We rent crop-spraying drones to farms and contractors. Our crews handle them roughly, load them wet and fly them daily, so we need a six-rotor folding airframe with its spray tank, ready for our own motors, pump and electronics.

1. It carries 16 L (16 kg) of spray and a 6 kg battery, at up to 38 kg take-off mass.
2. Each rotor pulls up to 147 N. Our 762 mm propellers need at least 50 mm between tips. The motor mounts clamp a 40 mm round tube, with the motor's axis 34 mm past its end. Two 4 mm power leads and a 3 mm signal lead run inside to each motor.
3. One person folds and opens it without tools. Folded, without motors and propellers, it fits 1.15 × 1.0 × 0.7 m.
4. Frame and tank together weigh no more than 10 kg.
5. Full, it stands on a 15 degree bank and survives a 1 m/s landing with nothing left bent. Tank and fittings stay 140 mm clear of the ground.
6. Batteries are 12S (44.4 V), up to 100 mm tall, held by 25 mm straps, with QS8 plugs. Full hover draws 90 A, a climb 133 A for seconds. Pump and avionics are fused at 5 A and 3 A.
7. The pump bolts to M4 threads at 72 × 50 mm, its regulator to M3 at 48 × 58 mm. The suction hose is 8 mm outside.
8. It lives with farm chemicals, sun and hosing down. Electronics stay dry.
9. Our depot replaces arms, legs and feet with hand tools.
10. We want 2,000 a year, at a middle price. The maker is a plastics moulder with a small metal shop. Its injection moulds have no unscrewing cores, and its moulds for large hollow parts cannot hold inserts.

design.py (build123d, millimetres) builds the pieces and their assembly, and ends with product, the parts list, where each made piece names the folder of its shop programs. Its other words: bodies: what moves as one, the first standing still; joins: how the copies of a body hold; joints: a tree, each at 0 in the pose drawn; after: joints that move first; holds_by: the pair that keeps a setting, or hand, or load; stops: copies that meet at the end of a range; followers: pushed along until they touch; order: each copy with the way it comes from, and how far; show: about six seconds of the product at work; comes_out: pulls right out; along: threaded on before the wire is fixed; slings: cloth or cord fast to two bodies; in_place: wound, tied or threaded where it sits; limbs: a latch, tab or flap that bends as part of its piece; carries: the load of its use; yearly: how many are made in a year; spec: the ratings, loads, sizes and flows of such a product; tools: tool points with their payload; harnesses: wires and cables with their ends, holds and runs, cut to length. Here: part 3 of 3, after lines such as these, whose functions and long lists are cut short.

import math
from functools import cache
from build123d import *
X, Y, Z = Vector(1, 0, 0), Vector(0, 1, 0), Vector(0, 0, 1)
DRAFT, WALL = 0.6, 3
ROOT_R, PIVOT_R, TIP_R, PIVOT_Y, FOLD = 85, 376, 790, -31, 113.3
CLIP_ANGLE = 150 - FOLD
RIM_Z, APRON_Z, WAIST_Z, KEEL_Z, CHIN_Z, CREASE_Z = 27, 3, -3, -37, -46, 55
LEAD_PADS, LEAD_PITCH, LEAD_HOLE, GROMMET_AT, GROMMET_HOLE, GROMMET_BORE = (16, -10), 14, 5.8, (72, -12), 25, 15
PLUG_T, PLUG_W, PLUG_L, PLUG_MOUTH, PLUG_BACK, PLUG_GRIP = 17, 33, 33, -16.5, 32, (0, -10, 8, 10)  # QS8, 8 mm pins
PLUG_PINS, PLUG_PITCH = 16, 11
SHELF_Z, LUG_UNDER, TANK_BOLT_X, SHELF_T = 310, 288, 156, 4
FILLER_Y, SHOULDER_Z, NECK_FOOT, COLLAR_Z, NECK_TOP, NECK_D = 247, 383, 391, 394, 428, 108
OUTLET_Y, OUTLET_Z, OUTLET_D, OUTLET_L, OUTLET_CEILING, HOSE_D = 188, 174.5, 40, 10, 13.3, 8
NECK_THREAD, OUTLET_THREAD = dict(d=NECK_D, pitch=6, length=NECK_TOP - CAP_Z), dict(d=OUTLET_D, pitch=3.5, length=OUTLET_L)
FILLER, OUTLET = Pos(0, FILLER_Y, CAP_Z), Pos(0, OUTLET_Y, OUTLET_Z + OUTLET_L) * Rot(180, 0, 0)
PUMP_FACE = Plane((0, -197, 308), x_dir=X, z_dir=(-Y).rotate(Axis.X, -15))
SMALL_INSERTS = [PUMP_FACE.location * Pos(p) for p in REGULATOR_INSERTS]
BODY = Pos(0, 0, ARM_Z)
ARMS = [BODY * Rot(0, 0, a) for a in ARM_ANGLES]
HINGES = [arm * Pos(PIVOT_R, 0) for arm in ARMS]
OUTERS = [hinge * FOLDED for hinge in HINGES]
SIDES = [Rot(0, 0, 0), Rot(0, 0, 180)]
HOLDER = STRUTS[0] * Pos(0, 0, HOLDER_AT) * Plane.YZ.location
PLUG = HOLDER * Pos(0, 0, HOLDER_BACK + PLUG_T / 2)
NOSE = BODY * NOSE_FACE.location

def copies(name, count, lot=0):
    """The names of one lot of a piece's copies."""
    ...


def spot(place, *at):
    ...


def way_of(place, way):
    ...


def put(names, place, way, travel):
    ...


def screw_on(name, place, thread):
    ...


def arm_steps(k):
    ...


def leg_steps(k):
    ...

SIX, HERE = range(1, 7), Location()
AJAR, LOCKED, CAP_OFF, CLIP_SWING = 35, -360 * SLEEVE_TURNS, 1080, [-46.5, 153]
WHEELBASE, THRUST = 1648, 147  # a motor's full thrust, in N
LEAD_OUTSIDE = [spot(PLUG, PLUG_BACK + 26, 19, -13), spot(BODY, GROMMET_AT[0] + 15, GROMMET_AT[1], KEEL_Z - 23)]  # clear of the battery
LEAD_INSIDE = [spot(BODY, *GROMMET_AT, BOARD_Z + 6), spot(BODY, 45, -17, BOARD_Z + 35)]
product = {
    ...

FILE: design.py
    # One rail: 44.4 V from the buyer's 12S pack, by the QS8 plug and 16 mm2 leads to the power board: 90 A hovering full, 40 A empty.
    # The board feeds six XT60 motor sockets (15 A each in hover), the pump (5 A fuse) and the avionics (3 A fuse); motors, pump and avionics are the buyer's.
    # The pack brings its own protection and the anti-spark half of the plug. The motors' rail has no fuse, since a blown one would drop the aircraft.
    # Plug (110 A) and leads (100 A) bear the full hover with both outlets at their fuses, 98 A, without end; a climb at 1.3 g takes 133 A for seconds, of the plug's 180.
    "harnesses": [{"name": "Battery lead", "after": "Holder nut-4",
                   "ends": {"board": {"board": "Power board-1", "ref": "J1", "out": [0, 0, 1]},
                            "plug": {"on": "Battery plug-1", "by": "solder", "at": spot(PLUG, PLUG_BACK, 0, 0), "out": way_of(PLUG, X),
                                     "row": way_of(PLUG, -Y), "pitch": PLUG_PITCH, "amps": 110, "mm2": 16}},
                   "holds": {"floor": {"by": "Grommet-1", "at": spot(BODY, *GROMMET_AT, KEEL_Z + WALL / 2), "along": [0, 0, 1]}},  # filled with silicone
                   "runs": [{"via": ["plug", 129, *LEAD_OUTSIDE, "floor", 102, *LEAD_INSIDE, "board"], "dressed": True}],
                   "wires": [["VBAT", "plug.1", "board.1", "16 mm2 silicone red", 98], ["GND", "plug.2", "board.2", "16 mm2 silicone black", 98]]}],
    "order": [{"put": ["Centre body-1"]},
              put(copies("Board insert", 6), HERE, Z, 60), put(copies("Leg insert", 16), HERE, -Z, 20), put(copies("Nose insert", 2), NOSE, Z, 15),
              put("Nose gasket-1", NOSE, Z, 15), put("Nose cover-1", NOSE, Z, 15), put(copies("Nose screw", 2), NOSE, Z, 15), put(["Grommet-1", "Blind grommet-1"], HERE, -Z, 15),
              put("Power board-1", HERE, Z, 60), put(copies("Board screw", 6), HERE, Z, 60),
              *(put(f"Root seal-{n}", ARMS[n - 1], X, 15) for n in SIX),
              *(step for k in range(6) for step in arm_steps(k)[0]),
              {"group": "top plate", "steps": [{"put": ["Top plate-1"]}, put(copies("Clinch nut", 14), HERE, -Z, 10)]},
              put("@top plate", HERE, Z, 20), put(copies("Clamp washer", 24), HERE, -Z, 20), put(copies("Clamp screw", 24), HERE, -Z, 85), put(copies("Clamp nut", 24), HERE, Z, 15),
              *(step for k in range(2) for step in leg_steps(k)),
              put("Plug holder-1", HOLDER, Z, 20), put("Plug holder-2", HOLDER, -Z, 20), put("Battery plug-1", HOLDER, Z, 20), put("Plug cover-1", HOLDER, Z, 20),
              put(copies("Holder bolt", 4), HOLDER, Z, 35), put(copies("Holder nut", 4), HOLDER, -Z, 10),
              *(step for k in range(6) for step in arm_steps(k)[1]),
              {"group": "tank", "steps": [
                  {"put": ["Tank-1"]}, put(copies("Tank insert", 12), HERE, Z, 40),
                  put([*copies("Tank insert", 6, 2), *copies("Regulator insert", len(SMALL_INSERTS))], PUMP_FACE.location, Z, 20),
                  put("Filler neck-1", HERE, Z, 20), put("Outlet neck-1", HERE, -Z, 20),
                  put("Battery plate-1", HERE, Z, 40), put(copies("Strap loop", 4), HERE, Z, 40), put(copies("Deck screw", 12), HERE, Z, 40),
                  put("Neck collar-1", HERE, Z, 45)]},
              *(put(copies("Tank nut", 2, k), SIDES[k], -X, 20) for k in range(2)), put("@tank", HERE, -Z, 450),
              put(copies("Tank sleeve", 4), HERE, -Z, 40), put(copies("Tank cushion", 4), HERE, -Z, 30), put(copies("Tank washer", 4), HERE, -Z, 30), put(copies("Tank bolt", 4), HERE, -Z, 60),
              {"group": "outlet", "steps": [{"put": ["Outlet cap-1"]}, put("Hose cartridge-1", HERE, -Z, 15), put("Outlet pad-1", HERE, Z, 20)]},
              screw_on("@outlet", OUTLET, OUTLET_THREAD),
              put("Strainer-1", HERE, Z, 65),
              {"group": "cap", "steps": [{"put": ["Filler cap-1"]}, put("Vent valve-1", HERE, -Z, 35), put("Cap gasket-1", HERE, -Z, 25)]},
              screw_on("@cap", FILLER, NECK_THREAD), {"put": ["Cap tether-1"], "in_place": "opened"},  # its eyes are stretched over bulb and stud
              put("Equipment plate-1", HERE, Z, 20), put(copies("Plate screw", 6), HERE, Z, 15),
              put("Canopy gasket-1", HERE, Z, 40), put("Canopy-1", HERE, Z, 50), put(copies("Canopy washer", 8), HERE, Z, 45), put(copies("Canopy screw", 8), HERE, Z, 45)],
    "show": [{"move": {f"fold {n}": FOLD for n in SIX}, "seconds": 2},
             {"move": {f"lock {n}": LOCKED for n in SIX}, "seconds": 2},
             {"move": {**{f"stow {n}": -CLIP_ANGLE for n in SIX}, "filler": CAP_OFF}, "seconds": 1},
             {"move": {"filler": 0}, "seconds": 1}],
    "carries": [{"on": ["Tank-1"], "newtons": 160}, {"on": ["Battery plate-1"], "newtons": 60}],
    "tools": [{"on": "Tank-1", "at": [0, 0, SHELF_Z], "payload_kg": 16}],  # the tank holds 17 L up to its deck
    "spec": {"grams": 8000,
             "volts": 44.4,
             # A rotor's full thrust: on the outer tube that carries it, and as the open, locked arm passes it on to the fixed hinge half
             "loads": [{"on": name, "newtons": THRUST, "way": [0, 0, 1], "at": spot(place, WHEELBASE / 2 - PIVOT_R, 0, 0)}
                       for name, place in (("Outer tube-1", OUTERS[0]), ("Fixed hinge-1", HINGES[0]))],
             "flows": [{"of": "water", "bar": 0.02, "in": [0, FILLER_Y, NECK_TOP - 10], "out": [0, OUTLET_Y, OUTLET_Z - 9], "bore": 6}]},
}
